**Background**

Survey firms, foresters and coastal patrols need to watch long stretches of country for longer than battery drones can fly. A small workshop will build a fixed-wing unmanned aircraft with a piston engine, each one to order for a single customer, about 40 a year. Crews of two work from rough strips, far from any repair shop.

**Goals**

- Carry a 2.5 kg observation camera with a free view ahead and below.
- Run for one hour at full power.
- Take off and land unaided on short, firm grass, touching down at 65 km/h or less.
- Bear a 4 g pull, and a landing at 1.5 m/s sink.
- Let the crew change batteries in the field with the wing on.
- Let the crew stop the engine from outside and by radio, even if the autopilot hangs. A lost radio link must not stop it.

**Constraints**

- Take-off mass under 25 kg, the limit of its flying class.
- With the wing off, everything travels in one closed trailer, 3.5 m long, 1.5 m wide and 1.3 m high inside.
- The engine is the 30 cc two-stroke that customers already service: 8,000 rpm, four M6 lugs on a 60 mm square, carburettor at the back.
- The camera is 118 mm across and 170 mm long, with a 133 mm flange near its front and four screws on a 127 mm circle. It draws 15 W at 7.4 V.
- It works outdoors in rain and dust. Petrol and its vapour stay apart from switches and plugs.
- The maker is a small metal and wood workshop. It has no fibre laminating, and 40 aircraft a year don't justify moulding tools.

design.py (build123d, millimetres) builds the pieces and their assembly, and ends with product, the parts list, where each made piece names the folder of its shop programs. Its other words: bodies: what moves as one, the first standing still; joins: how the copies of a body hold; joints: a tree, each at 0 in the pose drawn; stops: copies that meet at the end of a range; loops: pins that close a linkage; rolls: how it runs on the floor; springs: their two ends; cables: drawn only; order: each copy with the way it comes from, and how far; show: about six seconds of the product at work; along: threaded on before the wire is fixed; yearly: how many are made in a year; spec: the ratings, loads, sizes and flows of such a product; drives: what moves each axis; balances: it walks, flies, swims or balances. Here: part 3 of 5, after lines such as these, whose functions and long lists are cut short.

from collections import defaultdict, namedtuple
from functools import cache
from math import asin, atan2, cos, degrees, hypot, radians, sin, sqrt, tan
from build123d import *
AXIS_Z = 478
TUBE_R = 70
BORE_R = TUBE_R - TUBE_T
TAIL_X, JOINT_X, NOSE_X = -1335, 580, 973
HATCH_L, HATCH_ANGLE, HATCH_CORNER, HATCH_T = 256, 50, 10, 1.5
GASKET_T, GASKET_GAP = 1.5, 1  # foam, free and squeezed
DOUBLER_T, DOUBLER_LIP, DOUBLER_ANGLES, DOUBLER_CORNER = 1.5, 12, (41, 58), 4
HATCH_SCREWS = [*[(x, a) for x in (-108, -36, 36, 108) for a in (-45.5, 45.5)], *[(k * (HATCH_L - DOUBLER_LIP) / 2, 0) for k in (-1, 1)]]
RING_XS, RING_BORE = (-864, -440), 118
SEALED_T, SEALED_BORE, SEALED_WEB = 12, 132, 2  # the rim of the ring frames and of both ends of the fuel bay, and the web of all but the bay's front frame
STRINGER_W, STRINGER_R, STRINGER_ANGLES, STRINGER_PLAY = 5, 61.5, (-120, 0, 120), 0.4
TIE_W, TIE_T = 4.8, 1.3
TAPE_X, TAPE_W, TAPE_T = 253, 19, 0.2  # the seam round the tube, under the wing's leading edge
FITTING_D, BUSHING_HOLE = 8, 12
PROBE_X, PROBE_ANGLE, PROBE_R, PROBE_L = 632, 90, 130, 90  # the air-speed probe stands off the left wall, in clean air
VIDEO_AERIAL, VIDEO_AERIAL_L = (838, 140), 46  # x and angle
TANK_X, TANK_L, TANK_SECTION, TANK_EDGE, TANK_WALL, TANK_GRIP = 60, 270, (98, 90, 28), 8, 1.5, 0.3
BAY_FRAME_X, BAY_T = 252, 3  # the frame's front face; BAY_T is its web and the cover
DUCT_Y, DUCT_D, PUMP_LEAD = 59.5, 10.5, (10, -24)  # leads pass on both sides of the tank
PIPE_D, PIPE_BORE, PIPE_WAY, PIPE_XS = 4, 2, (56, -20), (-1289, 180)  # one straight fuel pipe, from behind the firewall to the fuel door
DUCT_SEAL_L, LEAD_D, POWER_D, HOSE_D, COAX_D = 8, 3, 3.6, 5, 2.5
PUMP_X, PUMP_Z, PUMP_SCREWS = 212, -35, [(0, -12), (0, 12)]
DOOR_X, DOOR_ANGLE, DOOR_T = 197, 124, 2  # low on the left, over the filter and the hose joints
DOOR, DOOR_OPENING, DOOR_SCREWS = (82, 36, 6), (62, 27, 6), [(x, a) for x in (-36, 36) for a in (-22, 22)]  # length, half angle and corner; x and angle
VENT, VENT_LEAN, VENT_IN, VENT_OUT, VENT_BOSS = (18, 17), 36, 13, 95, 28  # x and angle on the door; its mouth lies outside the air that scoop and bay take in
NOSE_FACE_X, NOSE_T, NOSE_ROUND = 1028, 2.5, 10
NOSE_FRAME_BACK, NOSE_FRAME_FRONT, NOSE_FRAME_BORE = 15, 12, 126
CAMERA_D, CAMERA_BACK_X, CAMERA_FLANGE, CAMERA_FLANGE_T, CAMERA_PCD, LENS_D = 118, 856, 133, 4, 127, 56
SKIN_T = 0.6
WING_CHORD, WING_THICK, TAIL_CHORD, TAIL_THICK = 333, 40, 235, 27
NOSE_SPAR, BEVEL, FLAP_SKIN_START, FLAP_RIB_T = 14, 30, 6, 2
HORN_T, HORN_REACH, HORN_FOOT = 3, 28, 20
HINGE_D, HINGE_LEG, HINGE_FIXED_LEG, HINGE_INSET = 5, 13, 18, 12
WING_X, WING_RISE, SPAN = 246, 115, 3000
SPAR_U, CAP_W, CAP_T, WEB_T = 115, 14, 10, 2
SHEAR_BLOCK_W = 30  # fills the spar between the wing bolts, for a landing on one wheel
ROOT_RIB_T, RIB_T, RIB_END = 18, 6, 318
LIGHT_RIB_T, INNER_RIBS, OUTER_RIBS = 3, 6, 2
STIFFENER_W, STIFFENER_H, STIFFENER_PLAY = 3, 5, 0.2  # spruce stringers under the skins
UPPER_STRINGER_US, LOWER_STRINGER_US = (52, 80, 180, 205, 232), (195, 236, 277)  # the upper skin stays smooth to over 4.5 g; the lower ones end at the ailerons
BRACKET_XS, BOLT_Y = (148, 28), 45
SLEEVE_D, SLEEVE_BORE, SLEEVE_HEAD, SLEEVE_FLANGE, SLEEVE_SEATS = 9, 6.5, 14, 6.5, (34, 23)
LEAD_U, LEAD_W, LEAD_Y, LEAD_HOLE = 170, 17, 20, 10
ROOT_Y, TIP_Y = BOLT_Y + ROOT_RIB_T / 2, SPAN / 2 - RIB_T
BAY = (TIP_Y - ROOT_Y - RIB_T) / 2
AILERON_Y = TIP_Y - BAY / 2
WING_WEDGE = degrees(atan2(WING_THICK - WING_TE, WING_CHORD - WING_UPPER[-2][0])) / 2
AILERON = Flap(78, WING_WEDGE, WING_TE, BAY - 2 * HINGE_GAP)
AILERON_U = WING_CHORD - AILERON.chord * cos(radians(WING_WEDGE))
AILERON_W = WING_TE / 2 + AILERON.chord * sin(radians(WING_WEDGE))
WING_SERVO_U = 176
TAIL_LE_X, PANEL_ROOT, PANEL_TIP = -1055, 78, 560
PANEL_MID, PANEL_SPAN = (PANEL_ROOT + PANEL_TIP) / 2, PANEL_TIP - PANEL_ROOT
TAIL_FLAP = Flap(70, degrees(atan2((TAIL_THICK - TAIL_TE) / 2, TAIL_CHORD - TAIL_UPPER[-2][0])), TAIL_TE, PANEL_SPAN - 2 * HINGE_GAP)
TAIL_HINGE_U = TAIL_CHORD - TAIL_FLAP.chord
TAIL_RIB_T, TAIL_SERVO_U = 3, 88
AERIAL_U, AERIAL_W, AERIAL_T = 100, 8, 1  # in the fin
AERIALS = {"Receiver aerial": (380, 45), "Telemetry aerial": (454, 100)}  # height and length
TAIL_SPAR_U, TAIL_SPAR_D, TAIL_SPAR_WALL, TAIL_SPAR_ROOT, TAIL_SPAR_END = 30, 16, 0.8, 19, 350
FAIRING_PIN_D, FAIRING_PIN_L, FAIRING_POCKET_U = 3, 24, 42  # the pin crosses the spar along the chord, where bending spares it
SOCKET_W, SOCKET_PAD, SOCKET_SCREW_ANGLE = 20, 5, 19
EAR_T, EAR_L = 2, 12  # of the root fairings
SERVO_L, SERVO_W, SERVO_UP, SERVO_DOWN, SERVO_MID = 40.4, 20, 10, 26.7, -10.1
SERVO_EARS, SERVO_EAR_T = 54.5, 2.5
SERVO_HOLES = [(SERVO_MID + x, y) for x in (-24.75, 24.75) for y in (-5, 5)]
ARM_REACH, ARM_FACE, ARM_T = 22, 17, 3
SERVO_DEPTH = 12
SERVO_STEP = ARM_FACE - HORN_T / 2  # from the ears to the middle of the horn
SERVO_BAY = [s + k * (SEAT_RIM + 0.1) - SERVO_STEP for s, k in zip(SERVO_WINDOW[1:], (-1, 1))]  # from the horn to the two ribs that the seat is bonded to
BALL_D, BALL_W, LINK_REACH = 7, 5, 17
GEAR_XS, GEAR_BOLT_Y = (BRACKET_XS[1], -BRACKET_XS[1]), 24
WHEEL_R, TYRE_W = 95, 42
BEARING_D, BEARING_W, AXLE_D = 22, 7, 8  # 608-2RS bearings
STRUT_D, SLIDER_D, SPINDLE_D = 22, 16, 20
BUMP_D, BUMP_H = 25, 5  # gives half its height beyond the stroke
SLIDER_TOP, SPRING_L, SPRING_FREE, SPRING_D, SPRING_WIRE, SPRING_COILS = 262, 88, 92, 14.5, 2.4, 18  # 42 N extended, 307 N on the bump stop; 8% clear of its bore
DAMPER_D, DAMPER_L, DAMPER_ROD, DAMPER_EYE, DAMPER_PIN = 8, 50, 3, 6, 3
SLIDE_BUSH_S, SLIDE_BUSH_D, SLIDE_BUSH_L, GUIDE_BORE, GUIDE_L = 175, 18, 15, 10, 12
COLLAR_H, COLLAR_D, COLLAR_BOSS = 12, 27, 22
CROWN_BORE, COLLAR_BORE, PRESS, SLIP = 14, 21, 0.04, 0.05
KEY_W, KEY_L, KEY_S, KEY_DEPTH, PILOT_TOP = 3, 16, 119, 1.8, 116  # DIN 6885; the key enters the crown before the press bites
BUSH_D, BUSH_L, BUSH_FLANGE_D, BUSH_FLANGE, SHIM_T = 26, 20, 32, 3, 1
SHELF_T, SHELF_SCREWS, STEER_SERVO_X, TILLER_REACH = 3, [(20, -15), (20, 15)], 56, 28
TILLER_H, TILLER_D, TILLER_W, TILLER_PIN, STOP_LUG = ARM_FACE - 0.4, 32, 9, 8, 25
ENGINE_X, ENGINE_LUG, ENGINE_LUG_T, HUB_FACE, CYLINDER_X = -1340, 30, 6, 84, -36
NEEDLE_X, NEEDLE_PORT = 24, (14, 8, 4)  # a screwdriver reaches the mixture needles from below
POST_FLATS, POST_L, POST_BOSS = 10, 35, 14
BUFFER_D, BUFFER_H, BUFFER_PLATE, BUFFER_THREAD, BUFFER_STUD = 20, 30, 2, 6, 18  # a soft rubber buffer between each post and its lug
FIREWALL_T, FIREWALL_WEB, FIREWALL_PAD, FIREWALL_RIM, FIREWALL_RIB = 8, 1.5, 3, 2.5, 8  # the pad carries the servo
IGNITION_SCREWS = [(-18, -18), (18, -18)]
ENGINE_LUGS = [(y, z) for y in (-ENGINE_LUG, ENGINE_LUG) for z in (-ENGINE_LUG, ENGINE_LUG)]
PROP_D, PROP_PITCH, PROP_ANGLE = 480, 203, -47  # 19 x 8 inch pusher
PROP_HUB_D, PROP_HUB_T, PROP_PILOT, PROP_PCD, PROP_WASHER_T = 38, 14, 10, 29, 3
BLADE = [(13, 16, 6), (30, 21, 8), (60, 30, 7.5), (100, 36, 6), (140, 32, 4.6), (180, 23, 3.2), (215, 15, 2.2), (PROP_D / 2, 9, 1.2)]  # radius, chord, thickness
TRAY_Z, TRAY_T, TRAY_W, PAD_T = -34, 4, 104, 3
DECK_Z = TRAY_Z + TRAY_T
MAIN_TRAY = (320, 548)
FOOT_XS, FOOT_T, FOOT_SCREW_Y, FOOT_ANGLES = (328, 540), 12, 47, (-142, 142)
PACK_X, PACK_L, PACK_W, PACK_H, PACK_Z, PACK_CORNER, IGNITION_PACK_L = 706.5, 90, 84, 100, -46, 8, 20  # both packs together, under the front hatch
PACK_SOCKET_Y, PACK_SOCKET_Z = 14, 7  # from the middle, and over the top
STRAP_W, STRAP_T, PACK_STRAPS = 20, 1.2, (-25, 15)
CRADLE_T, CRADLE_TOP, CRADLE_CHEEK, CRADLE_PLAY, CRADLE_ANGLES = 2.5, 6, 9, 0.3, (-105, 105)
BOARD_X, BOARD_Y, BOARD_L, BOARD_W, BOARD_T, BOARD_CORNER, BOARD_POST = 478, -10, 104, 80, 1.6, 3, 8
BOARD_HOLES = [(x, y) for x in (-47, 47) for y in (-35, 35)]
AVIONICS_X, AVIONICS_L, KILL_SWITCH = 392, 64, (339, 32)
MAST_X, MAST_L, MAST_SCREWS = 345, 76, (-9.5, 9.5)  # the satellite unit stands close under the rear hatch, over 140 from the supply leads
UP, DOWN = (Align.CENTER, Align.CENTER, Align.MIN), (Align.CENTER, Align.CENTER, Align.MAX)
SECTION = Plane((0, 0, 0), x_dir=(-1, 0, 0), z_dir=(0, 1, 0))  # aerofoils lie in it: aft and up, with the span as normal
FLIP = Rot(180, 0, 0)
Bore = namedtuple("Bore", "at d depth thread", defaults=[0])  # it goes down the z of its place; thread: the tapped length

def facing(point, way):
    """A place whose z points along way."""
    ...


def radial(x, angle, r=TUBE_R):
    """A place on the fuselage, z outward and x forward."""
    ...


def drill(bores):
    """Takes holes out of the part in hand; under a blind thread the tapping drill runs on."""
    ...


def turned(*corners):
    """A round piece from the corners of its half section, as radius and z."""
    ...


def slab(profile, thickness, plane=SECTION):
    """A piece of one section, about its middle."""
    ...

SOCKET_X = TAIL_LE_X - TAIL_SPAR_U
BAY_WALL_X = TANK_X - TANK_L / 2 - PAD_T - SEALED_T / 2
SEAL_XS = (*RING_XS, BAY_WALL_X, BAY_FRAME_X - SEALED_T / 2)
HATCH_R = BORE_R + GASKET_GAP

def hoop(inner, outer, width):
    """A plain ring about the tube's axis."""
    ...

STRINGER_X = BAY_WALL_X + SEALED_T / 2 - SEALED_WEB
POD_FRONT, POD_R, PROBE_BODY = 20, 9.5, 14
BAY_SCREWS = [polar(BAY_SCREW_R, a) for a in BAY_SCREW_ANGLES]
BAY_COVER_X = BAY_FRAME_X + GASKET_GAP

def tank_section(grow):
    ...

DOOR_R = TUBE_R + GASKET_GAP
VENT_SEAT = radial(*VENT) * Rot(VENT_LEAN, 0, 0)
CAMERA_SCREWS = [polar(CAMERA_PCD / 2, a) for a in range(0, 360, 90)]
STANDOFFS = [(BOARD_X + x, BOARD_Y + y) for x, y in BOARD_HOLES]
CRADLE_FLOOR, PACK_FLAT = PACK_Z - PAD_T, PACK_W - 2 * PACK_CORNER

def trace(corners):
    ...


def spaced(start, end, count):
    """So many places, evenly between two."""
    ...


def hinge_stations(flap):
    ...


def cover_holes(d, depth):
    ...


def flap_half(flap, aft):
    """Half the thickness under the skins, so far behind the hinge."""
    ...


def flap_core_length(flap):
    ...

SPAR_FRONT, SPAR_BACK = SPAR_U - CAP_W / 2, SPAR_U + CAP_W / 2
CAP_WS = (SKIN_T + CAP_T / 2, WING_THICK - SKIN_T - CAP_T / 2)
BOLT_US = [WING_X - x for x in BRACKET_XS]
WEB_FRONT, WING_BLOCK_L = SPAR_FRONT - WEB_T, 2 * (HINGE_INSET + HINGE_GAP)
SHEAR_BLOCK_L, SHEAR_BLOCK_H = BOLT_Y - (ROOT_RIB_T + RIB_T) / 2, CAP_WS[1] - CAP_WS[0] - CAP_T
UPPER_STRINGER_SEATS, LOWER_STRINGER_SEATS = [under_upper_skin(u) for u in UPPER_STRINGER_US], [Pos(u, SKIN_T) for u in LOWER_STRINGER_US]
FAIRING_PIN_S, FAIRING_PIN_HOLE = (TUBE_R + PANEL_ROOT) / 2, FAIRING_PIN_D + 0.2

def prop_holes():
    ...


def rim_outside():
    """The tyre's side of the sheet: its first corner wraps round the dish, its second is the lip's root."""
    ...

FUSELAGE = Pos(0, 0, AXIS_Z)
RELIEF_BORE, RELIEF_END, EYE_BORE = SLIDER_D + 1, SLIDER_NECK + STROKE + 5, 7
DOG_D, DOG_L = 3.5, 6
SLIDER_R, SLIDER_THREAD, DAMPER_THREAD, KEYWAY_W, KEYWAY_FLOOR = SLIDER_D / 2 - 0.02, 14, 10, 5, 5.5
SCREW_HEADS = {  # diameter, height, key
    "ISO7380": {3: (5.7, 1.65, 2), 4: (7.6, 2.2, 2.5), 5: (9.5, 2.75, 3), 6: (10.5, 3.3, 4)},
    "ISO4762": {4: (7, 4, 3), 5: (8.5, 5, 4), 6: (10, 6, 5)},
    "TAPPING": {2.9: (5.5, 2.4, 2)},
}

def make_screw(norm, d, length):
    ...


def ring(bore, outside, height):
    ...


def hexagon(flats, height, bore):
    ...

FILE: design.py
@cache
def make_bearing_outer_ring():
    return turned((6.3, 0.3), (9.5, 0.3), (9.5, 0), (BEARING_D / 2, 0), (BEARING_D / 2, BEARING_W), (9.5, BEARING_W), (9.5, BEARING_W - 0.3), (6.3, BEARING_W - 0.3))


@cache
def make_bush():
    r, end = (BUSH_D + PRESS) / 2, BUSH_FLANGE - BUSH_L  # s7, as sold
    return turned((SPINDLE_D / 2, BUSH_FLANGE), (SPINDLE_D / 2, end), (r - 0.4, end), (r, end + 0.4), (r, 0), (BUSH_FLANGE_D / 2, 0), (BUSH_FLANGE_D / 2, BUSH_FLANGE))


def make_thrust_washer():
    return ring(SPINDLE_D + 0.1, 28, SHIM_T)


def make_slide_bush():
    r = (SLIDE_BUSH_D + PRESS) / 2  # oversize, as sold
    return turned((SLIDER_D / 2, 0), (r, 0), (r, SLIDE_BUSH_L - 0.6), (r - 0.2, SLIDE_BUSH_L), (SLIDER_D / 2, SLIDE_BUSH_L))


def make_bump_stop():
    return ring(SLIDER_D - 0.4, BUMP_D, BUMP_H)


def make_stop_screw():
    """Its plain hardened point is borne by the strut's wall and runs in the slider's keyway."""
    point = COLLAR_BOSS - KEYWAY_FLOOR - 0.5
    with BuildPart() as screw:
        add(make_screw("ISO4762", 5, point - DOG_L))
        Cylinder(DOG_D / 2, point, align=DOWN)
    return screw.part


DAMPER_PIN_L = SPINDLE_D - 2


@cache
def make_pin(d, length):
    r = (d + 0.01) / 2  # m6
    return turned((0, 0), (r - 0.3, 0), (r, 0.3), (r, length - 0.3), (r - 0.3, length), (0, length))


def make_crown_key():
    with BuildPart() as key:
        with BuildSketch():
            SlotOverall(KEY_L, KEY_W)
        extrude(amount=KEY_W)
        chamfer(key.faces().filter_by(Axis.Z).edges(), 0.2)
    return key.part


def make_damper_body():
    """Damps both ways; origin on the shoulder under its eye."""
    with BuildPart() as body:
        Cylinder(DAMPER_D / 2, DAMPER_L, align=DOWN)
        Cylinder(EYE_BORE / 2 - 0.2, DAMPER_EYE + 4, align=UP)
        drill([Bore(Pos(0, 0, -DAMPER_L) * FLIP, DAMPER_ROD + 0.1, DAMPER_L - 3), Bore(facing((0, EYE_BORE / 2, DAMPER_EYE), (0, 1, 0)), DAMPER_PIN + 0.1, EYE_BORE)])
    return body.part


def make_damper_rod():
    """Origin under the collar of its M4 stud."""
    top = SPRING_L - DAMPER_L + 16
    return turned((0, top), (0, -8), (2, -8), (2, 0), (3.5, 0), (3.5, 2), (DAMPER_ROD / 2, 2), (DAMPER_ROD / 2, top))


@cache
def make_tyre():
    """Foam-filled, with four grooves round its tread."""
    seat = rim_outside()[1:]
    with BuildPart() as tyre:
        with BuildSketch(Plane.XZ):
            with BuildLine():
                for way in (1, -1):
                    trace([(r, way * z, corner) for r, z, corner in seat])
                    Spline((seat[-1][0], way * seat[-1][1]), (70, way * TYRE_W / 2), (87, way * 15.5), (WHEEL_R, 0), tangents=((1, way * 0.6), (0, -way)))
            make_face()
            with Locations(*[(WHEEL_R - drop, z) for z, drop in ((-10, 2.6), (-3.5, 0.3), (3.5, 0.3), (10, 2.6))]):
                Rectangle(4, 1.6, mode=Mode.SUBTRACT)
        revolve(axis=Axis.Z)
    return tyre.part


SERVO_TOP = SERVO_UP + 1.6


@cache
def make_servo_case():
    with BuildPart() as case:
        with BuildSketch(Plane.XY.offset(-SERVO_DOWN)):
            with Locations((SERVO_MID, 0)):
                RectangleRounded(SERVO_L, SERVO_W, 1)
        extrude(amount=SERVO_DOWN + SERVO_UP)
        with BuildSketch():
            with Locations((SERVO_MID, 0)):
                RectangleRounded(SERVO_EARS, SERVO_W, 1.6)
            with Locations(*SERVO_HOLES):
                Circle(1.7, mode=Mode.SUBTRACT)
        extrude(amount=SERVO_EAR_T)
        with Locations((0, 0, SERVO_UP)):
            Cylinder(6.5, SERVO_TOP - SERVO_UP, align=UP)
        drill([Bore(Pos(0, 0, SERVO_TOP), 6, 8)])
    return case.part


@cache
def make_servo_output():
    """The splined shaft with its aluminium arm, which points along x."""
    with BuildPart() as output:
        add(turned((0, SERVO_TOP - 7.9), (2.97, SERVO_TOP - 7.9), (2.97, SERVO_TOP + 0.4), (4.5, SERVO_TOP + 0.4), (4.5, ARM_FACE), (2.7, ARM_FACE), (2.4, ARM_FACE + 1.5), (0, ARM_FACE + 1.5)))
        with BuildSketch(Plane.XY.offset(ARM_FACE)):
            with Locations((ARM_REACH / 2, 0)):
                SlotCenterToCenter(ARM_REACH, 6.5)
            with Locations((ARM_REACH, 0)):
                Circle(1.5, mode=Mode.SUBTRACT)
        extrude(amount=-ARM_T)
    return output.part


def make_servo_saver():
    """An output whose arm gives way against a ring spring when the wheel is knocked."""
    with BuildPart() as saver:
        add(make_servo_output())
        with Locations((0, 0, ARM_FACE - 0.5)):
            Cylinder(9, ARM_FACE - SERVO_TOP - 1, align=DOWN)
    return saver.part


@cache
def make_ball_link():
    """Its shank points along x."""
    with BuildPart() as link:
        Cylinder(4.8, 3.6)
        with Locations(facing((LINK_REACH, 0, 0), (1, 0, 0))):
            Cylinder(2.3, LINK_REACH - 4.4, align=DOWN)
            Cylinder(1.5, 10, align=DOWN, mode=Mode.SUBTRACT)
        Sphere(BALL_D / 2 + 0.03, mode=Mode.SUBTRACT)
    return link.part


@cache
def make_link_ball():
    with BuildPart() as ball:
        Sphere(BALL_D / 2)
        Box(BALL_D + 1, BALL_D + 1, BALL_W, mode=Mode.INTERSECT)
        Hole(1.55)
    return ball.part


HINGE_R = HINGE_D / 2 - 0.05


def barbed_leg(start, end):
    """Half the section of a hinge point's leg; the epoxy keys into the grooves behind its barbs."""
    barbs = [corner for x in range(5, end - 3, 3) for corner in ((x, HINGE_R), (x + 1.5, HINGE_R - 0.6), (x + 1.5, HINGE_R))]
    return [(start, HINGE_R), *barbs, (end - 1.5, HINGE_R), (end, HINGE_R - 0.6), (end, 0)]


@cache
def make_hinge_fork():
    """The fixed half of a hinge point, with the pin along y."""
    with BuildPart() as fork:
        with BuildSketch():
            with BuildLine():
                CenterArc((0, 0), HINGE_R, 90, 90)
                Polyline(*barbed_leg(0, HINGE_FIXED_LEG), (-HINGE_R, 0))
            make_face()
        revolve(axis=Axis.X)
        Box(5.4, 1.7, 8, mode=Mode.SUBTRACT)
        Cylinder(0.7, 3, rotation=(90, 0, 0))
    return fork.part


@cache
def make_hinge_tongue():
    with BuildPart() as tongue:
        with BuildSketch():
            Polygon((-3.4, 0), *[(-x, r) for x, r in barbed_leg(3.4, HINGE_LEG)], align=None)
        revolve(axis=Axis.X)
        with BuildSketch(Plane.XZ):
            with Locations((-2, 0)):
                SlotCenterToCenter(4, 3.8)
            Circle(0.74, mode=Mode.SUBTRACT)
        extrude(amount=0.78, both=True)
    return tongue.part


CASE_NOSE = HUB_FACE - 12
LEVER_X = POST_L + BUFFER_H - ARM_FACE - BALL_W  # the throttle lever's front face
CARBURETTOR_FRONT = LEVER_X - ARM_T - 2
THROTTLE_Y, CARBURETTOR_Y = ARM_REACH, 6  # the lever's ball lies on the crank's axis, so that the engine's roll hardly works it
CYLINDER = Plane((CYLINDER_X, 0, 0), x_dir=(1, 0, 0), z_dir=(0, 1, 0))
CYLINDER_HEAD, MUFFLER_TOP, PLUG_Y, PLUG_OUTLET = 92, -29, 110, 22
NIPPLE = (28, CARBURETTOR_Y + 30, 11)


def make_engine():
    """Crankcase, finned cylinder and rear carburettor; origin in the middle of its mounting face."""
    with BuildPart() as engine:
        with BuildSketch():
            Polygon((0, 0), (0, 26), (-54, 26), (-60, 17), (-CASE_NOSE, 15), (-CASE_NOSE, 6.03), (-45, 6.03), (-45, 0), align=None)
        revolve(axis=Axis.X)
        with BuildSketch(Plane.YZ):
            for angle in (-45, 45):
                SlotCenterToCenter(2 * hypot(ENGINE_LUG, ENGINE_LUG), 14, rotation=angle)
            with Locations(*ENGINE_LUGS):
                Circle(BUFFER_THREAD / 2 + 0.2, mode=Mode.SUBTRACT)
        extrude(amount=-ENGINE_LUG_T)
        with BuildSketch(CYLINDER.offset(14)):
            Circle(21)
        extrude(amount=CYLINDER_HEAD - 14)
        for height in range(36, CYLINDER_HEAD, 6):
            with BuildSketch(CYLINDER.offset(height)):
                RectangleRounded(54, 52, 14)
            extrude(amount=1.6)
        with Locations((CYLINDER_X, 50, MUFFLER_TOP)):  # exhaust flange
            Box(34, 22, 12, align=UP)
        with BuildSketch(Plane.YZ):  # reed block
            RectangleRounded(36, 34, 6)
        extrude(amount=10)
        with BuildSketch(Plane.YZ.offset(10)):  # carburettor
            with Locations((CARBURETTOR_Y, 0)):
                RectangleRounded(42, 30, 3)
        extrude(amount=CARBURETTOR_FRONT - 10)
        with Locations(facing((24, CARBURETTOR_Y - 21, 0), (0, -1, 0))):  # intake trumpet
            Cone(9, 12, 10, align=UP)
            Cylinder(7, 20, mode=Mode.SUBTRACT)
        with Locations(*[(NEEDLE_X, y, -15) for y in (-6, 6)]):  # mixture needles
            Cylinder(2, 8, align=DOWN)
        with Locations(facing(NIPPLE, (0, 1, 0))):  # for the fuel hose
            Cylinder(2, 9, align=DOWN)
        drill([Bore(facing((CARBURETTOR_FRONT, THROTTLE_Y, 0), (1, 0, 0)), 5.06, 14)])
    return engine.part


def make_crankshaft():
    with BuildPart() as crank:
        with BuildSketch():
            Polygon((-45.1, 0), (-45.1, 6), (-CASE_NOSE - 0.5, 6), (-CASE_NOSE - 0.5, 15), (-CASE_NOSE - 2, PROP_HUB_D / 2), (-HUB_FACE, PROP_HUB_D / 2),
                    (-HUB_FACE, PROP_PILOT / 2), (-HUB_FACE - 19, PROP_PILOT / 2), (-HUB_FACE - 19, 0), align=None)
        revolve(axis=Axis.X)
        drill(Bore(facing((-HUB_FACE, y, z), (-1, 0, 0)), 4, 9.5) for y, z in prop_holes())
    return crank.part


def make_throttle_lever():
    """On its spindle; origin on the front face, arm along x."""
    with BuildPart() as lever:
        with BuildSketch():
            with Locations((ARM_REACH / 2, 0)):
                SlotCenterToCenter(ARM_REACH, 8)
            with Locations((ARM_REACH, 0)):
                Circle(1.5, mode=Mode.SUBTRACT)
        extrude(amount=-ARM_T)
        Cylinder(2.5, LEVER_X - CARBURETTOR_FRONT + 13.9, align=DOWN)
    return lever.part


def make_muffler():
    with BuildPart() as muffler:
        with Locations((CYLINDER_X - 5, 68, MUFFLER_TOP)):
            Box(44, 64, 28, align=DOWN)
        fillet(muffler.edges().filter_by(Axis.Y), 6)
        with Locations(facing((CYLINDER_X - 5, 86, MUFFLER_TOP - 24), (0, 0.4, -1))):
            Cylinder(8, 30, align=UP)
            Cylinder(7, 30, align=UP, mode=Mode.SUBTRACT)
    return muffler.part


def make_plug_cap():
    with BuildPart() as cap:
        with Locations(CYLINDER.offset(CYLINDER_HEAD)):
            Cylinder(8, 26, align=UP)
        with Locations((CYLINDER_X, PLUG_Y, 0)):
            Cylinder(5, PLUG_OUTLET, align=DOWN)
    return cap.part


def make_propeller():
    """Left-handed, as a pusher is: it drives forward when it turns anticlockwise seen from behind; origin on the hub's front face."""
    with BuildPart() as blade:
        for r, chord, thick in BLADE:
            pitch = min(atan2(PROP_PITCH, radians(360) * r), radians(26))
            with BuildSketch(Plane((-PROP_HUB_T / 2, 0, r), x_dir=(sin(pitch), cos(pitch), 0), z_dir=(0, 0, -1))):
                with BuildLine():  # a flat face aft and a curved back
                    edge = Line((-chord / 2, -thick / 2), (chord / 2, -thick / 2))
                    Spline(edge @ 1, (0.4 * chord, 0.2 * thick), (0.15 * chord, thick / 2), (-0.25 * chord, 0.15 * thick), edge @ 0)
                make_face()
        loft()
    with BuildPart() as propeller:
        with Locations(facing((0, 0, 0), (1, 0, 0))):
            Cylinder(PROP_HUB_D / 2 + 1, PROP_HUB_T, align=DOWN)
        with Locations(Rot(0, 0, 0), FLIP):
            add(blade.part)
        drill([Bore(facing((1, 0, 0), (1, 0, 0)), PROP_PILOT + 0.1, 20), *[Bore(facing((1, y, z), (1, 0, 0)), 4.3, 20) for y, z in prop_holes()]])
    return propeller.part


@cache
def make_buffer_plate():
    """Origin on its outer face, with the stud along z."""
    r, tip = BUFFER_THREAD / 2, BUFFER_STUD - 0.7
    return turned((0, -BUFFER_PLATE), (BUFFER_D / 2 - 0.3, -BUFFER_PLATE), (BUFFER_D / 2 - 0.3, 0), (r, 0), (r, tip), (r - 0.7, BUFFER_STUD), (0, BUFFER_STUD))


@cache
def make_buffer_rubber():
    """About 3.3 N/mm across and 20 along: the thrust presses it by 1.2, and the full torque shears it by a fifth.

    The four modes that the cylinder drives lie from 730 to 1750 rpm, under the idle; pitch at 2450 and surge at 2900 rpm are hardly driven.
    """
    return turned((0, BUFFER_PLATE), (BUFFER_D / 2, BUFFER_PLATE), (BUFFER_D / 2, BUFFER_H - BUFFER_PLATE), (0, BUFFER_H - BUFFER_PLATE))


def case(length, width, height, corner=3):
    """A plain housing that stands on z = 0."""
    with BuildPart() as box:
        with BuildSketch():
            RectangleRounded(length, width, corner)
        extrude(amount=height)
        chamfer(box.edges().group_by(Axis.Z)[-1], 1)
    return box.part


IGNITION_H = 22


def make_ignition():
    with BuildPart() as module:
        with Locations((0, 4, 0)):
            add(case(52, 32, IGNITION_H))
        with BuildSketch():
            with Locations((0, -13)):
                RectangleRounded(46, 20, 3)
            with Locations(*IGNITION_SCREWS):
                Circle(1.7, mode=Mode.SUBTRACT)
        extrude(amount=2)
    return module.part


STOPPER_Z, STOPPER_L = 8, 12
TANK_PIPES = {"feed": (0, -7), "fill": (6, 4), "vent": (-6, 4)}  # across and up from the stopper's middle


def make_tank():
    """It holds 2 litres: 70 minutes at full power. Origin in its middle."""
    with BuildPart() as tank:
        for wall, mode in ((0, Mode.ADD), (TANK_WALL, Mode.SUBTRACT)):
            with BuildPart(mode=mode) as body:
                add(slab(tank_section(-wall), TANK_L - 2 * wall, Plane.YZ))
                fillet(body.faces().filter_by(Axis.X).edges(), TANK_EDGE - wall)
        with Locations(facing((TANK_L / 2, 0, STOPPER_Z), (1, 0, 0))):
            Cylinder(15, 6, align=UP)
            Cylinder(13, 12, mode=Mode.SUBTRACT)
    return tank.part


def make_tank_stopper():
    with BuildPart() as stopper:
        with Locations(facing((TANK_L / 2, 0, STOPPER_Z), (1, 0, 0))):
            add(turned((0, -1), (13, -1), (13, 6), (16, 6), (16, STOPPER_L), (0, STOPPER_L)))
        for y, z in TANK_PIPES.values():
            with Locations(facing((TANK_L / 2, y, STOPPER_Z + z), (1, 0, 0))):
                Cylinder(2, STOPPER_L + 8, align=UP)
                Cylinder(1.5, 60, mode=Mode.SUBTRACT)
    return stopper.part

@cache
def make_battery_strap():
    """370 round the packs and the cradle's floor; 130 is drawn back through the buckle and closed by hook and loop."""
    low, top = CRADLE_FLOOR - CRADLE_T, PACK_Z + PACK_H
    with BuildSketch() as loop:
        with Locations((0, (low + top) / 2)):
            RectangleRounded(PACK_W + 2 * STRAP_T, top - low + 2 * STRAP_T, PACK_CORNER + STRAP_T)
            RectangleRounded(PACK_W, top - low, PACK_CORNER, mode=Mode.SUBTRACT)
        with Locations((0, top + STRAP_T)):  # of the end that is drawn back, only what lies on top
            Rectangle(PACK_FLAT - 10, STRAP_T, align=(Align.CENTER, Align.MIN))
    with BuildPart() as strap:
        add(slab(loop.sketch, STRAP_W, Plane.YZ))
        with Locations((0, PACK_FLAT / 2 - 7, top)):  # buckle
            Box(STRAP_W + 4, 10, 2 * STRAP_T + 1, align=UP)
    return strap.part


def pack(length, socket):
    """Its keyed socket stands on top and points aft, away from the steering."""
    with BuildPart() as cells:
        Box(length, PACK_W, PACK_H, align=UP)
        fillet(cells.edges().filter_by(Axis.X), PACK_CORNER)
        with Locations((*socket, PACK_H)):
            Box(8, 14, PACK_SOCKET_Z + 3, align=UP)
    return cells.part


PACKS = {  # length, middle, and the place of its socket
    "Main battery": (PACK_L - IGNITION_PACK_L, PACK_X + IGNITION_PACK_L / 2, (-15, -PACK_SOCKET_Y)),
    "Ignition battery": (IGNITION_PACK_L, PACK_X - (PACK_L - IGNITION_PACK_L) / 2, (-6, PACK_SOCKET_Y)),
}


def make_main_battery():
    return pack(*PACKS["Main battery"][::2])


def make_ignition_battery():
    return pack(*PACKS["Ignition battery"][::2])


PUMP_PORTS = {"inlet": (4, 33, 10), "outlet": (-7, 26, 10)}  # the ends of its barbs


def make_fuel_pump():
    """Its outlet and its screw-in filter both point at the fuel door."""
    with BuildPart() as pump:
        add(case(22, 40, 20))
        with Locations(*[facing(port, (0, 1, 0)) for port in PUMP_PORTS.values()]):
            Cylinder(PIPE_D / 2, 14, align=DOWN)
        with Locations(facing(PUMP_PORTS["inlet"], (0, 1, 0)) * Pos(0, 0, -5)):  # filter
            Cylinder(6, 9, align=DOWN)
        drill(Bore(facing((x, y, 0), (0, 0, -1)), 3, 6) for x, y in PUMP_SCREWS)
    return pump.part


def make_pipe(length):
    return ring(PIPE_BORE, PIPE_D, length)


FITTING_THREAD, FITTING_BARB = 7, 15
FITTING_STEM = [(2.2, -FITTING_BARB), (2.2, -FITTING_THREAD), (FITTING_D / 2, -FITTING_THREAD), (FITTING_D / 2, 0), (7, 0)]


def make_filler_valve():
    return turned((0, 4), (0, -FITTING_BARB), *FITTING_STEM, (7, 3), (6, 4))


@cache
def make_fitting_nut():
    with BuildPart() as nut:
        add(hexagon(13, 4, FITTING_D))
        add(turned((0, 0), (6.5, 0), (7.6, 0.8), (7.6, 3.2), (6.5, 4), (0, 4)), mode=Mode.INTERSECT)
    return nut.part


def make_autopilot():
    return case(AVIONICS_L, 44, 16, 6)


def make_receiver():
    return case(46, 22, 12)


def make_radio():
    return case(52, 24, 12)


KILL_SWITCH_H = 9


def make_kill_switch():
    return case(34, 18, KILL_SWITCH_H)


def make_satellite_unit():
    return turned((0, 0), (25, 0), (25, 9), (21, 14), (0, 14))


@cache
def make_standoff(length):
    with BuildPart() as standoff:
        Cylinder(3.25, length, align=UP)
        chamfer(standoff.edges().filter_by(GeomType.CIRCLE), 0.44)
        with BuildSketch():
            RegularPolygon(2.75, 6, major_radius=False, rotation=30)
        extrude(amount=length, mode=Mode.INTERSECT)
        drill(Bore(end, 3, min(length / 2, 8)) for end in (FLIP, Pos(0, 0, length)))
    return standoff.part


CAMERA_X = NOSE_X + NOSE_FRAME_FRONT


def make_camera():
    """The payload; it looks along z from the seat of its flange."""
    back, body, lens, r = CAMERA_BACK_X - CAMERA_X, NOSE_FACE_X - CAMERA_X - 8, NOSE_FACE_X - CAMERA_X - 0.5, CAMERA_D / 2
    with BuildPart() as camera:
        add(turned((0, back), (r - 2, back), (r, back + 2), (r, 0), (CAMERA_FLANGE / 2, 0), (CAMERA_FLANGE / 2, CAMERA_FLANGE_T), (r - 1, CAMERA_FLANGE_T), (r - 1, body - 2),
                   (r - 3, body), (LENS_D / 2, body), (LENS_D / 2, lens), (LENS_D / 2 - 2, lens), (LENS_D / 2 - 3, lens - 1), (0, lens - 1)))
        drill(Bore(Pos(y, z, CAMERA_FLANGE_T), 3.4, CAMERA_FLANGE_T) for y, z in CAMERA_SCREWS)
    return camera.part


def make_video_aerial():
    """Through the wall, with its coaxial socket inside."""
    return turned((0, VIDEO_AERIAL_L), (0, -FITTING_BARB), *FITTING_STEM, (7, 4), (4.5, 8), (4, VIDEO_AERIAL_L - 2), (2, VIDEO_AERIAL_L))


def make_air_speed_probe():
    """Pitot-static tube on its pressure sensor; origin on the sensor's front."""
    return turned((0, -PROBE_BODY), (PROBE_BODY / 2, -PROBE_BODY), (PROBE_BODY / 2, 0), (2.1, 0), (2.1, PROBE_L - 4), (1, PROBE_L), (0, PROBE_L))


SWITCH_BODY, SWITCH_PIVOT, SWITCH_THROW = 20, 7.8, 26
SWITCH_TABS, TAB, RECEPTACLE_L = (-9.5, 0), (0.8, 6.3, 8), 20


@cache
def make_switch():
    with BuildPart() as switch:
        Box(29, 17.5, SWITCH_BODY, align=DOWN)
        add(turned((0, 0), (6, 0), (6, 11.2), (5.2, 12), (4.35, 12), (4.35, 3), (0, 3)))
        with Locations(*[(x, 0, -SWITCH_BODY) for x in SWITCH_TABS]):
            Box(*TAB, align=DOWN)
    return switch.part


@cache
def make_receptacle():
    """Insulated, and crimped on its lead; origin on its mouth."""
    with BuildPart() as receptacle:
        Box(4, 8, RECEPTACLE_L, align=DOWN)
        Box(*TAB, align=DOWN, mode=Mode.SUBTRACT)
    return receptacle.part


@cache
def make_switch_lever():
    with BuildPart() as lever:
        Sphere(4.3)
        Cone(2, 2.5, 15, align=UP)
    return lever.part


@cache
def make_switch_nut():
    return hexagon(14, 2, 12)


def snap_bushing(grip):
    """Guards a lead in a wall; its four fingers catch so far under the flange."""
    r, end = BUSHING_HOLE / 2 - 0.05, -grip - 4
    with BuildPart() as bushing:
        add(turned((4.9, 1.5), (4.9, end), (r - 0.4, end), (r + 0.45, -grip), (r, -grip), (r, 0), (7.5, 0), (7.5, 1.5)))
        for angle in (45, 135):
            Box(2 * BUSHING_HOLE, 1.6, -end, rotation=(0, 0, angle), align=DOWN, mode=Mode.SUBTRACT)
    return bushing.part


def make_cable_bushing():
    return snap_bushing(1)


def make_blanking_plug():
    with BuildPart() as plug:
        add(make_cable_bushing())
        Cylinder(BUSHING_HOLE / 2, 1.5, align=UP)
    return plug.part


@cache
def make_firewall_bushing():
    return snap_bushing(FIREWALL_WEB + 0.2)


def make_split_bushing():
    """Opens to go round a lead that has its ends on."""
    with BuildPart() as bushing:
        add(make_firewall_bushing())
        Box(BUSHING_HOLE, 0.6, 20, align=(Align.MIN, Align.CENTER, Align.CENTER), mode=Mode.SUBTRACT)
    return bushing.part


WING_SOCKET_IN, WING_SOCKET_OUT = 7, 11.5


@cache
def make_wing_socket():
    """Its flange lies under the wing, with the latched plug of the fuselage's lead in it."""
    with BuildPart() as socket:
        Box(8.6, 4, WING_SOCKET_IN, align=UP)
        Box(18, 13, 1.5, align=DOWN)
        Box(10, 5, WING_SOCKET_OUT, align=DOWN)
    return socket.part


@cache
def make_aerial(length):
    """A printed dipole with a self-adhesive back; origin at its feed."""
    with BuildPart() as strip:
        Box(AERIAL_W, length, AERIAL_T, align=(Align.CENTER, Align.MIN, Align.MIN))
    return strip.part


def make_seam_tape():
    """One turn round the tube, over the holes of the bay frame's seal."""
    return hoop(TUBE_R, TUBE_R + TAPE_T, TAPE_W)


def make_tail_tie():
    """White nylon, drawn tight round the rear tube, with its tail left hanging on the right."""
    with BuildSketch() as tie:
        Circle(TUBE_R + TIE_T)
        with Locations((-TUBE_R - TIE_T, -12)):
            Rectangle(6, 8)
            Rectangle(TIE_T, 62, align=(Align.CENTER, Align.MAX))
        Circle(TUBE_R, mode=Mode.SUBTRACT)
    return slab(tie.sketch, TIE_W, Plane.YZ)


# ---- Where the pieces lie, what joins them, and how they go together

AT, BODIES = defaultdict(list), defaultdict(list, airframe=[])
JOINS, JOINTS, LOOPS, DRIVES = [], [], [], []
X, Y, Z = Vector(1, 0, 0), Vector(0, 1, 0), Vector(0, 0, 1)
SIDES = {"left": 1, "right": -1}
SERVO_RATED, SERVO_PEAK, SERVO_SPEED = 0.67, 2, 375
LEADS = {}  # where each servo's lead leaves its case


def spot(place, *point):
    return (place * Pos(*point)).position


def way(place, direction=Z):
    return spot(place, *direction) - place.position


def on(origin, x_dir, z_dir):
    return Location(Plane(origin, x_dir=x_dir, z_dir=z_dir))


def put(piece, place, body="airframe"):
    AT[piece].append(place)
    BODIES[body].append(copy := f"{piece}-{len(AT[piece])}")
    return copy


def join(kind, copy, *others):
    JOINS.extend([copy, other, kind] for other in others)


def first(*copies):
    return {"put": list(copies)}


def fit(copies, direction, travel):
    return {"put": [copies] if isinstance(copies, str) else list(copies), "from": direction, "travel": travel}


def unit(name, steps, direction, travel):
    """Built aside, then fitted."""
    return [{"group": name, "steps": steps}, fit("@" + name, direction, travel)]


def fasten(piece, places, body="airframe"):
    """Screws; those that point the same way go in at one step."""
    sets = defaultdict(list)
    for place in places:
        sets[tuple(round(c, 6) for c in way(place))].append(put(piece, place, body))
    return [fit(copies, direction, SCREWS[piece][2] + 3) for direction, copies in sets.items()]


def hinge(name, parent, place, **more):
    """A joint about the z of its place, which moves the body of the same name."""
    JOINTS.append({"name": name, "type": "hinge", "on": parent, "moves": name, "at": place.position, "axis": way(place), **more})


BUTTON, CAP = "ISO7380", "ISO4762"
SCREWS = {
    "Button screw M3x5, thread lock": (BUTTON, 3, 5), "Hatch screw": (BUTTON, 3, 8), "Button screw M3x6, thread lock": (BUTTON, 3, 6), "Button screw M3x8, thread lock": (BUTTON, 3, 8),
    "Button screw M3x12, thread lock": (BUTTON, 3, 12), "Button screw M4x6, thread lock": (BUTTON, 4, 6), "Button screw M4x8, thread lock": (BUTTON, 4, 8),
    "Rim screw, thread lock": (BUTTON, 4, 8), "Fork screw, thread lock": (BUTTON, 6, 16),
    "Front wing bolt, locking patch": (BUTTON, 6, 55), "Rear wing bolt, locking patch": (BUTTON, 6, 45), "Cap screw M5x12, thread lock": (CAP, 5, 12),
    "Cap screw M4x10, thread lock": (CAP, 4, 10), "Cap screw M4x30, thread lock": (CAP, 4, 30), "Scoop screw": (BUTTON, 3, 8),
    "Door screw": (BUTTON, 3, 10), "Cap screw M4x25, thread lock": (CAP, 4, 25), "Cap screw M5x16, thread lock": (CAP, 5, 16),
    "Cap screw M5x20, thread lock": (CAP, 5, 20), "Cap screw M6x35, thread lock": (CAP, 6, 35),
    "Tapping screw": ("TAPPING", 2.9, 13),
}
M3X5, HATCH_SCREW, M3X6, M3X8, M3X12, M4X6, M4X8, RIM_SCREW, FORK_SCREW, FRONT_BOLT, REAR_BOLT, M5X12, M4X10, M4X30, SCOOP_SCREW, DOOR_SCREW, M4X25, M5X16, M5X20, M6X35, TAPPING = SCREWS


def skin_screws(x, angles, piece=M4X6):
    return fasten(piece, [FUSELAGE * radial(x, a) for a in angles])


def servo(name, place, arm_angle, case="Servo", output="Servo output"):
    """Its case and its output, and the place of the ball on its arm."""
    arm = place * Rot(0, 0, arm_angle)
    copies = [put(case, place), put(output, arm, f"{name} servo")]
    hinge(f"{name} servo", "airframe", place)
    lever = ARM_REACH / {"steering": TILLER_REACH, "throttle": ARM_REACH}.get(name, HORN_REACH)
    DRIVES.append({"joint": name, "by": copies, "rated": round(SERVO_RATED / lever, 2), "peak": round(SERVO_PEAK / lever, 2), "speed": round(SERVO_SPEED * lever)})
    LEADS[name] = place * Pos(SERVO_MID + SERVO_L / 2, 0, 5 - SERVO_DOWN)
    return copies, arm * Pos(ARM_REACH, 0, ARM_FACE + BALL_W / 2)


def servo_screws(piece, place):
    return fasten(piece, [place * Pos(x, y, SERVO_EAR_T) for x, y in SERVO_HOLES])


def pushrod(name, start, end, piece="Pushrod", length=60):
    """A threaded rod with two ball links and their jam nuts, from the servo's arm to what it moves; gives its steps, then those of each screw."""
    body, along = f"{name} rod", (end.position - start.position).normalized()
    middle = (start.position + end.position) / 2
    steps, screws = [first(put(piece, on(middle + along * length / 2, way(start), along), body))], []
    for eye, inward, owner in ((start, along, f"{name} servo"), (end, -along, name)):
        steps += [fit(put("Jam nut", on(eye.position + inward * LINK_REACH, way(eye), inward), body), -inward, 14),
                  fit([put("Ball link", on(eye.position, inward, way(eye)), body), put("Link ball", eye, owner)], -inward, 12)]
        screws.append(fasten(M3X8, [eye * Pos(0, 0, BALL_W / 2)], owner))
    hinge(body, f"{name} servo", start)  # both ends are ball joints that work in one plane
    LOOPS.append({"between": [body, name], "at": end.position, "axis": way(end)})
    return steps, screws


def skin_servo(name, face, side):
    """A servo in its frame, which goes into its seat from outside; face lies on the skin under its output, x forward, z inward."""
    place = face * on((0, -side * SERVO_STEP, SERVO_DEPTH), -X, side * Y)
    middle = place * Pos(SERVO_MID, 0, 0) * Rot(0, 0, 90 - 90 * side)
    copies, ball = servo(name, place, -90 * side)
    steps = unit(f"{name} servo", [first(put("Servo frame", middle)), fit(copies, way(face), 45), *servo_screws(TAPPING, place)], way(face, -Z), 30)
    return put("Servo seat", middle), ball, [*steps, *fasten(TAPPING, [middle * bore.at for bore in cover_holes(0, 0)])]


def control_surface(name, kind, flap, place, fixed, side, ball, spar, blocks, limits):
    """The surface on its three hinge points, and its pushrod; fixed is the same place, square to the spar that carries it."""
    nose = put(f"{kind} spar", place, name)
    horn_rib = put(f"{kind} horn", place, name)
    cores = [put(f"{kind} core", place * Pos(0, k * (HORN_T + flap_core_length(flap)) / 2, 0), name) for k in (-1, 1)]
    ribs = [put(f"{kind} rib", place * Pos(0, k * (flap.span - FLAP_RIB_T) / 2, 0), name) for k in (-1, 1)]
    lie = Location((-FLAP_SKIN_START, 0, flap_half(flap, FLAP_SKIN_START)), (0, -flap.wedge, 0))
    skins = [put(f"{kind} skin", place * lie, name), put(f"{kind} slotted skin", place * FLIP * lie, name)]
    aft = way(place, -X)
    build = [first(nose), fit(horn_rib, aft, 10), fit(cores, aft, 10), fit(ribs, aft, 10), fit(skins[0], way(place), 10), fit(skins[1], way(place, -Z), 40)]
    join("glue", nose, horn_rib, *cores, *ribs)
    for skin in skins:
        join("glue", skin, nose, horn_rib, *cores, *ribs)
    steps = []
    for y, block in zip(hinge_stations(flap), blocks):
        fork, tongue = put("Hinge fork", fixed * Pos(0, y, 0)), put("Hinge tongue", place * Pos(0, y, 0), name)
        join("glue", fork, spar, block)
        join("glue", tongue, nose)
        steps.append(fit([fork, tongue], way(fixed, -X), HINGE_FIXED_LEG + 3))
    hinge(name, "airframe", place * facing((0, 0, 0), Y), range=limits)
    rod, screws = pushrod(name, ball, place * facing((0, side * (HORN_T + BALL_W) / 2, -HORN_REACH), side * Y))
    return [*steps, *unit(name, build, aft, 20), *unit(f"{name} rod", rod, way(place, side * Y), 15), *screws[0], *screws[1]]


WING_PLACE = Pos(WING_X, 0, AXIS_Z + WING_RISE)
AILERON_RANGE, ELEVATOR_RANGE, RUDDER_RANGE, THROTTLE_RANGE = [-12, 20], [-20, 20], [-25, 25], [-37.5, 37.5]
STEERING_STOP = round(degrees(atan2(*SHELF_SCREWS[1]) - asin((TILLER_W + SCREW_HEADS[CAP][4][0]) / 2 / hypot(*SHELF_SCREWS[1]))), 1)  # the autopilot uses 30


def wing():
    """Built up on its lower skins."""
    span = lambda y: WING_PLACE * Pos(0, y, 0)
    lower = {side: put(f"{word.title()} lower wing skin", WING_PLACE) for word, side in SIDES.items()}
    upper = {side: put(f"{word.title()} upper wing skin", WING_PLACE) for word, side in SIDES.items()}
    caps = [put("Spar cap", WING_PLACE * Pos(-SPAR_U, 0, w)) for w in CAP_WS]
    inner_caps = [put(f"{level} inner cap", WING_PLACE) for level in ("Lower", "Upper")]
    edge, trailing, middle_rib = (put(piece, WING_PLACE) for piece in ("Wing leading edge", "Wing trailing edge", "Wing rib"))
    ribs, rear_ribs, webs, shear_blocks, noses, spars, blocks, seats, finish = [middle_rib], [], [], [], [], [], [], [], []
    at_servo = [AILERON_Y + s + k * LIGHT_RIB_T / 2 for s, k in zip(SERVO_BAY, (-1, 1))]
    stations = {"Inner rib": spaced(ROOT_Y, ROOT_Y + BAY, INNER_RIBS),
                "Outer rib": [*at_servo, *spaced(TIP_Y - BAY, at_servo[0], OUTER_RIBS), *spaced(at_servo[1], TIP_Y, OUTER_RIBS)]}
    for word, side in SIDES.items():
        bays = (side * (ROOT_Y + BAY / 2), side * AILERON_Y)
        root, between = put("Root rib", span(side * BOLT_Y)), put("Wing rib", span(side * (TIP_Y - BAY - RIB_T / 2)))
        ribs += [root, between, put("Wing tip rib", span(side * (TIP_Y + RIB_T / 2)))]
        webs += [put("Spar web", span(y) * Pos(-WEB_FRONT - WEB_T / 2, 0, WING_THICK / 2)) for y in bays]
        shear_blocks.append(put("Shear block", span(side * (RIB_T + SHEAR_BLOCK_L) / 2) * Pos(-SPAR_FRONT - SHEAR_BLOCK_W / 2, 0, WING_THICK / 2)))
        inner, outer = ([put(piece, span(side * y)) for y in ys] for piece, ys in stations.items())
        ahead = [[put("Nose rib", span(side * y)) for y in ys] for ys in stations.values()]
        rear_ribs += inner + outer
        noses += sum(ahead, [])
        spars.append(put("Wing hinge spar", span(bays[1])))
        blocks += [put("Wing hinge block", span(bays[1] + y)) for y in hinge_stations(AILERON)]
        seat, ball, servo_steps = skin_servo(f"{word} aileron", span(bays[1]) * Pos(-WING_SERVO_U, 0, 0), side)
        socket = put("Wing socket", span(side * LEAD_Y) * Pos(-LEAD_U, 0, 0))
        seats.append(seat)
        join("glue", lower[side], socket)
        join("glue", seat, lower[side], *outer[:2])
        join("glue", spars[-1], *blocks[-3:], *outer)
        for web, *copies in zip(webs[-2:], ahead, (inner, outer)):
            join("glue", web, *sum(copies, []))
        join("glue", root, shear_blocks[-1], webs[-2])
        join("glue", between, *webs[-2:])
        join("glue", middle_rib, shear_blocks[-1])
        sleeves = [put(f"{end} wing sleeve", span(side * BOLT_Y) * Pos(-u, 0, w)) for end, u, w in zip(("Front", "Rear"), BOLT_US, SLEEVE_SEATS)]
        for skin in (lower[side], upper[side]):
            join("glue", skin, edge, trailing, middle_rib, *ribs[-3:], *inner, *outer, *sum(ahead, []), spars[-1], *blocks[-3:])
        join("glue", root, *sleeves)
        join("glue", edge, ribs[-1])
        line = span(bays[1]) * Pos(-AILERON_U, 0, AILERON_W)
        finish += [fit(sleeves, Z, 45), fit(socket, -Z, 15), *servo_steps,
                   *control_surface(f"{word} aileron", "Aileron", AILERON, line * Rot(0, -WING_WEDGE, 0), line, side, ball, spars[-1], blocks[-3:], AILERON_RANGE)]
    stringers = {level: [put(f"{level} wing stringer", WING_PLACE * Location(SECTION) * seat * Pos(0, STIFFENER_H / 2, 0)) for seat in places]
                 for level, places in (("Lower", LOWER_STRINGER_SEATS), ("Upper", UPPER_STRINGER_SEATS))}
    for stringer in stringers["Lower"]:
        join("glue", stringer, *lower.values(), middle_rib, *[rib for rib in rear_ribs if "Inner" in rib])
    for stringer, u in zip(stringers["Upper"], UPPER_STRINGER_US):
        join("glue", stringer, *upper.values(), middle_rib, *(noses if u < SPAR_U else rear_ribs))
    notched, tips = ([rib for rib in ribs if ("tip" in rib) == at_tip] for at_tip in (False, True))
    for cap, inner_cap_strip, skins in zip(caps, inner_caps, (lower, upper)):
        join("glue", cap, *skins.values(), *webs, *shear_blocks, *notched, *rear_ribs)
        join("glue", inner_cap_strip, cap, *skins.values(), *shear_blocks, *notched)
    laid = (caps[0], inner_caps[0], stringers["Lower"], edge, trailing, notched, webs, shear_blocks, noses, spars, seats, rear_ribs, blocks)
    steps = [first(lower[1]), fit(lower[-1], -Y, 10), *[fit(copies, Z, 50) for copies in laid], *[fit(tip, side * Y, 10) for tip, side in zip(tips, SIDES.values())],
             *[fit(stringer, way(at, -Y), 10) for stringer, at in zip(stringers["Upper"], AT["Upper wing stringer"])],
             fit(caps[1], Z, 20), fit(inner_caps[1], Z, 20), fit(upper[1], Z, 50), fit(upper[-1], Z, 50), *finish]
    bolts = [fasten(bolt, [WING_PLACE * Pos(-u, side * BOLT_Y, w + SLEEVE_FLANGE) for side in (-1, 1)]) for bolt, u, w in zip((FRONT_BOLT, REAR_BOLT), BOLT_US, SLEEVE_SEATS)]
    return [*unit("wing", steps, Z, 60), *bolts[0], *bolts[1]]


TAIL_PLACE = Pos(TAIL_LE_X, 0, AXIS_Z)
PANELS = {"left elevator": (TAIL_PLACE, 1, ELEVATOR_RANGE), "right elevator": (TAIL_PLACE, -1, ELEVATOR_RANGE), "rudder": (TAIL_PLACE * Rot(-90, 0, 0), -1, RUDDER_RANGE)}
AERIAL_PLACES = {piece: TAIL_PLACE * on((-AERIAL_U, TAIL_THICK / 2 - SKIN_T, height), X, -Y) for piece, (height, _) in AERIALS.items()}  # inside the fin's left skin


def tail_panel(name):
    place, side, limits = PANELS[name]
    span = lambda s: place * Pos(0, side * s, 0)
    out, up, middle = way(place, side * Y), way(place), span(PANEL_MID)
    spar = put("Tail spar", place * Location((-TAIL_SPAR_U, 0, 0), (-90 * side, 0, 0)))
    inner, outer = (PANEL_MID + s + k * TAIL_RIB_T / 2 for s, k in zip(SERVO_BAY, (-1, 1)))
    ends = (PANEL_ROOT + TAIL_RIB_T / 2, PANEL_TIP - TAIL_RIB_T / 2)
    ribs = [put("Tail rib", span(s)) for s in (ends[0], *spaced(ends[0], inner, 1), inner, outer, *spaced(outer, ends[1], 1))]
    blocks = [put("Tail hinge block", middle * Pos(0, y, 0)) for y in hinge_stations(TAIL_FLAP)]
    tip = put("Tail tip rib", span(ends[1]))
    skins = [put(f"{'Left' if side > 0 else 'Right'} tail servo skin", middle), put("Tail skin", middle * FLIP)]
    edge, hinge_spar = put("Tail leading edge", middle), put("Tail hinge spar", middle)
    fairing = put("Root fairing", place * Rot(90 - 90 * side, 0, 0))
    seat, ball, servo_steps = skin_servo(name, middle * Pos(-TAIL_SERVO_U, 0, -TAIL_THICK / 2), side)
    pin = put("Fairing pin", place * facing((-FAIRING_POCKET_U, side * FAIRING_PIN_S, 0), X))
    join("glue", spar, *ribs[:-1], fairing)
    join("glue", pin, fairing)
    join("glue", ribs[0], fairing)
    join("glue", edge, *ribs, tip)
    join("glue", hinge_spar, *ribs, *blocks)
    for skin in skins:
        join("glue", skin, edge, hinge_spar, tip, *ribs, *blocks)
    join("glue", seat, skins[0], *ribs[2:4])
    line, dipoles = middle * Pos(-TAIL_HINGE_U, 0, 0), [put(piece, at) for piece, at in AERIAL_PLACES.items() if name == "rudder"]
    join("glue", skins[1], *dipoles)
    close = unit("fin skin", [first(skins[1]), fit(dipoles, -up, 10)], up, 20) if dipoles else [fit(skins[1], up, 20)]
    steps = [first(spar), fit(fairing, -out, 80), fit(pin, -X, FAIRING_PIN_L + 2), *[fit(rib, out, TAIL_SPAR_END) for rib in ribs[:-1]],
             fit(edge, X, 10), fit(hinge_spar, -X, 10), fit(ribs[-1], out, PANEL_SPAN / 2), fit(blocks, up, 30),
             fit(tip, out, 10), fit(skins[0], -up, 20), fit(seat, up, 30), *close,
             *servo_steps, *control_surface(name, "Tail flap", TAIL_FLAP, line, line, side, ball, hinge_spar, blocks, limits)]
    if name == "rudder":
        cap = put("Fin cap", TAIL_PLACE * Pos(0, 0, PANEL_TIP))
        join("glue", cap, tip)
        steps.append(fit(cap, Z, 10))
    angle = degrees(atan2(out.Y, out.Z))
    return [*unit(f"{name} panel", steps, out, 70), *fasten(M4X8, [FUSELAGE * radial(SOCKET_X, angle + k * SOCKET_SCREW_ANGLE, TUBE_R + EAR_T) for k in (-1, 1)])]


def fit_doubler(piece, place, screws, tube, travel):
    """Its nuts are clinched in first; gives the copy and its steps."""
    doubler = put(piece, place)
    join("glue", doubler, tube)
    build = [first(doubler)]
    for along, a in screws:
        seat = place * radial(along, a, BORE_R - DOUBLER_T - 0.1)
        join("press", nut := put("Clinch nut", seat), doubler)  # the sheet flows into the shank's undercut
        build.append(fit(nut, way(seat, -Z), 6))
    return doubler, unit(doubler.lower(), build, X, travel)


def hatch(x, tube, travel):
    """Gives the steps for the doubler, and those that close the hatch."""
    place = FUSELAGE * Pos(x, 0, 0)
    doubler, steps = fit_doubler("Hatch doubler", place, HATCH_SCREWS, tube, travel)
    join("glue", gasket := put("Hatch gasket", place), doubler)
    screws = fasten(HATCH_SCREW, [place * radial(along, a, HATCH_R + HATCH_T) for along, a in HATCH_SCREWS])
    return steps, [fit(gasket, Z, 40), fit(put("Hatch", place), Z, 40), *screws]


DOOR_PLACE = FUSELAGE * radial(DOOR_X, DOOR_ANGLE, 0)
VENT_PLACE = DOOR_PLACE * VENT_SEAT * Pos(0, 0, -VENT_IN)


def fuel_door(tube):
    """Gives the steps for the doubler, and those that close the door once the hoses are on."""
    _, steps = fit_doubler("Door doubler", DOOR_PLACE, DOOR_SCREWS, tube, JOINT_X - BRACKET_XS[0])
    gasket, door, pipe = put("Door gasket", DOOR_PLACE), put("Fuel door", DOOR_PLACE), put("Vent pipe", VENT_PLACE)
    join("glue", gasket, tube)
    join("glue", pipe, door)
    return steps, [fit(gasket, way(DOOR_PLACE), 20), *unit("fuel door", [first(door), fit(pipe, way(VENT_PLACE), VENT_IN + VENT_BOSS + 3)], way(DOOR_PLACE), 30),
                   *fasten(DOOR_SCREW, [DOOR_PLACE * radial(x, a, DOOR_R + DOOR_T) for x, a in DOOR_SCREWS])]


DECK = FUSELAGE * Pos(0, 0, DECK_Z)
UNDER_DECK = FUSELAGE * Pos(0, 0, TRAY_Z)
PAD_TOP = DECK * Pos(0, 0, PAD_T)
BOARD = DECK * Pos(BOARD_X, BOARD_Y, BOARD_POST)
RADIO_Y = 36
TANK_PLACE, PUMP_PLACE = FUSELAGE * Pos(TANK_X, 0, 0), FUSELAGE * Pos(PUMP_X, 0, PUMP_Z)


def duct_seals(wall, x):
    seals = [put("Duct seal", FUSELAGE * Pos(x, side * DUCT_Y, 0)) for side in (-1, 1)]
    join("glue", wall, *seals)
    return fit(seals, X, 15)


def frame_seals(tube, frames, xs):
    """Injected once the frames are in place."""
    seals = [put("Frame seal", FUSELAGE * Pos(x, 0, 0)) for x in xs]
    for seal, frame in zip(seals, frames):
        join("glue", seal, frame, tube)
    return {"put": seals, "in_place": "poured"}


def rear_frames(tube):
    """Bay wall and rings are glued on the stringers, fuel pipe and leads are laid through them, and all slides in until the wall's posts meet the main frame."""
    xs = (BAY_WALL_X, *reversed(RING_XS))
    wall, *rings = frames = [put(piece, FUSELAGE * Pos(x, 0, 0)) for piece, x in zip(("Bay wall", "Ring frame", "Ring frame"), xs)]
    cushion, pipe = put("Cushion", FUSELAGE * on((BAY_WALL_X + SEALED_T / 2, 0, 0), Y, X)), put("Fuel pipe", FUSELAGE * facing((PIPE_XS[0], *PIPE_WAY), X))
    stringers = [put("Stringer", FUSELAGE * radial(STRINGER_X, angle, STRINGER_R)) for angle in STRINGER_ANGLES]
    join("glue", wall, cushion, pipe)
    for stringer in stringers:
        join("glue", stringer, *frames)
    steps = [first(wall), fit(stringers, -X, SEALED_T), *[fit(frame, -X, x - RING_XS[0] + 2 * SEALED_T) for frame, x in zip(rings, xs[1:])],
             fit(pipe, X, GEAR_XS[1] - PIPE_XS[0]), fit(cushion, X, 60), duct_seals(wall, BAY_WALL_X + (SEALED_T - DUCT_SEAL_L) / 2)]
    return [*unit("rear frames", steps, -X, PIPE_XS[1] - TAIL_X + 10), frame_seals(tube, frames, xs)]


def main_frames():
    """The outer two are lined for the tank; the gear bolts and the wing brackets' screws locate all three."""
    steps, xs = [], sorted({*GEAR_XS, *BRACKET_XS})
    for x in xs:
        frame = put("Main frame", FUSELAGE * Pos(x, 0, 0))
        if x in (xs[0], xs[-1]):
            join("glue", liner := put("Tank liner", FUSELAGE * Pos(x, 0, 0)), frame)
            steps += unit(frame.lower(), [first(frame), fit(liner, X, 20)], X, JOINT_X - x)
        else:
            steps.append(fit(frame, X, JOINT_X - x))
    return steps


def fuel_bay(tube):
    """Gives the steps for the bay's frame, and those that put the tank in and shut the bay."""
    frame, gasket = put("Bay frame", FUSELAGE * Pos(BAY_FRAME_X, 0, 0)), put("Bay gasket", FUSELAGE * Pos(BAY_FRAME_X + GASKET_T / 2, 0, 0))
    join("glue", frame, gasket)
    tank = [put(piece, TANK_PLACE) for piece in ("Fuel tank", "Tank stopper")]
    cover = [first(put("Bay cover", FUSELAGE * Pos(BAY_COVER_X, 0, 0))), fit(put("Fuel pump", PUMP_PLACE), Z, 20),
             *fasten(M3X8, [PUMP_PLACE * Pos(x, y, -BAY_T) * FLIP for x, y in PUMP_SCREWS])]
    return ([*unit("bay frame", [first(frame), duct_seals(frame, BAY_FRAME_X - BAY_T / 2), fit(gasket, X, 5)], X, JOINT_X - BRACKET_XS[0]), frame_seals(tube, [frame], SEAL_XS[-1:])],
            [fit(tank, X, JOINT_X - TANK_X + TANK_L / 2), *unit("bay cover", cover, X, JOINT_X - TANK_X - TANK_L / 2),
             *fasten(TAPPING, [FUSELAGE * facing((BAY_COVER_X + BAY_T, y, z), X) for y, z in BAY_SCREWS])])


def main_tray():
    plate, cushion, mast = put("Main tray", UNDER_DECK), put("Avionics pad", DECK * Pos(AVIONICS_X, 0, 0)), put("Mast", DECK * Pos(MAST_X, 0, 0))
    boxes = [put(piece, PAD_TOP * Pos(AVIONICS_X, y, 0)) for piece, y in (("Autopilot", 0), ("Receiver", RADIO_Y), ("Telemetry radio", -RADIO_Y))]
    kill, satellite = put("Kill switch", DECK * Pos(*KILL_SWITCH, 0)), put("Satellite unit", DECK * Pos(MAST_X, 0, MAST_L))
    join("glue", cushion, plate, *boxes)  # the pad is self-adhesive on both sides, and the boxes peel off
    join("glue", kill, plate)
    join("glue", satellite, mast)
    steps = [first(plate), fit([put("Tray foot", FUSELAGE * Pos(x, 0, 0)) for x in FOOT_XS], -Z, 10),
             *fasten(TAPPING, [DECK * Pos(x, side * FOOT_SCREW_Y, 0) for x in FOOT_XS for side in (-1, 1)]),
             fit([put("Board standoff", DECK * Pos(x, y, 0)) for x, y in STANDOFFS], Z, 20), *fasten(M3X8, [UNDER_DECK * Pos(x, y, 0) * FLIP for x, y in STANDOFFS]),
             fit(mast, Z, 20), *fasten(TAPPING, [UNDER_DECK * Pos(MAST_X, y, 0) * FLIP for y in MAST_SCREWS]),
             fit(put("Carrier board", BOARD), Z, 20), *fasten(M3X5, [BOARD * Pos(x, y, BOARD_T) for x, y in BOARD_HOLES]),
             fit(cushion, Z, 10), fit(boxes, Z, 20), fit(kill, Z, 20), fit(satellite, Z, 10)]
    return [*unit("main tray", steps, X, JOINT_X - MAIN_TRAY[0] + 10), *[step for x in FOOT_XS for step in skin_screws(x, FOOT_ANGLES, TAPPING)]]
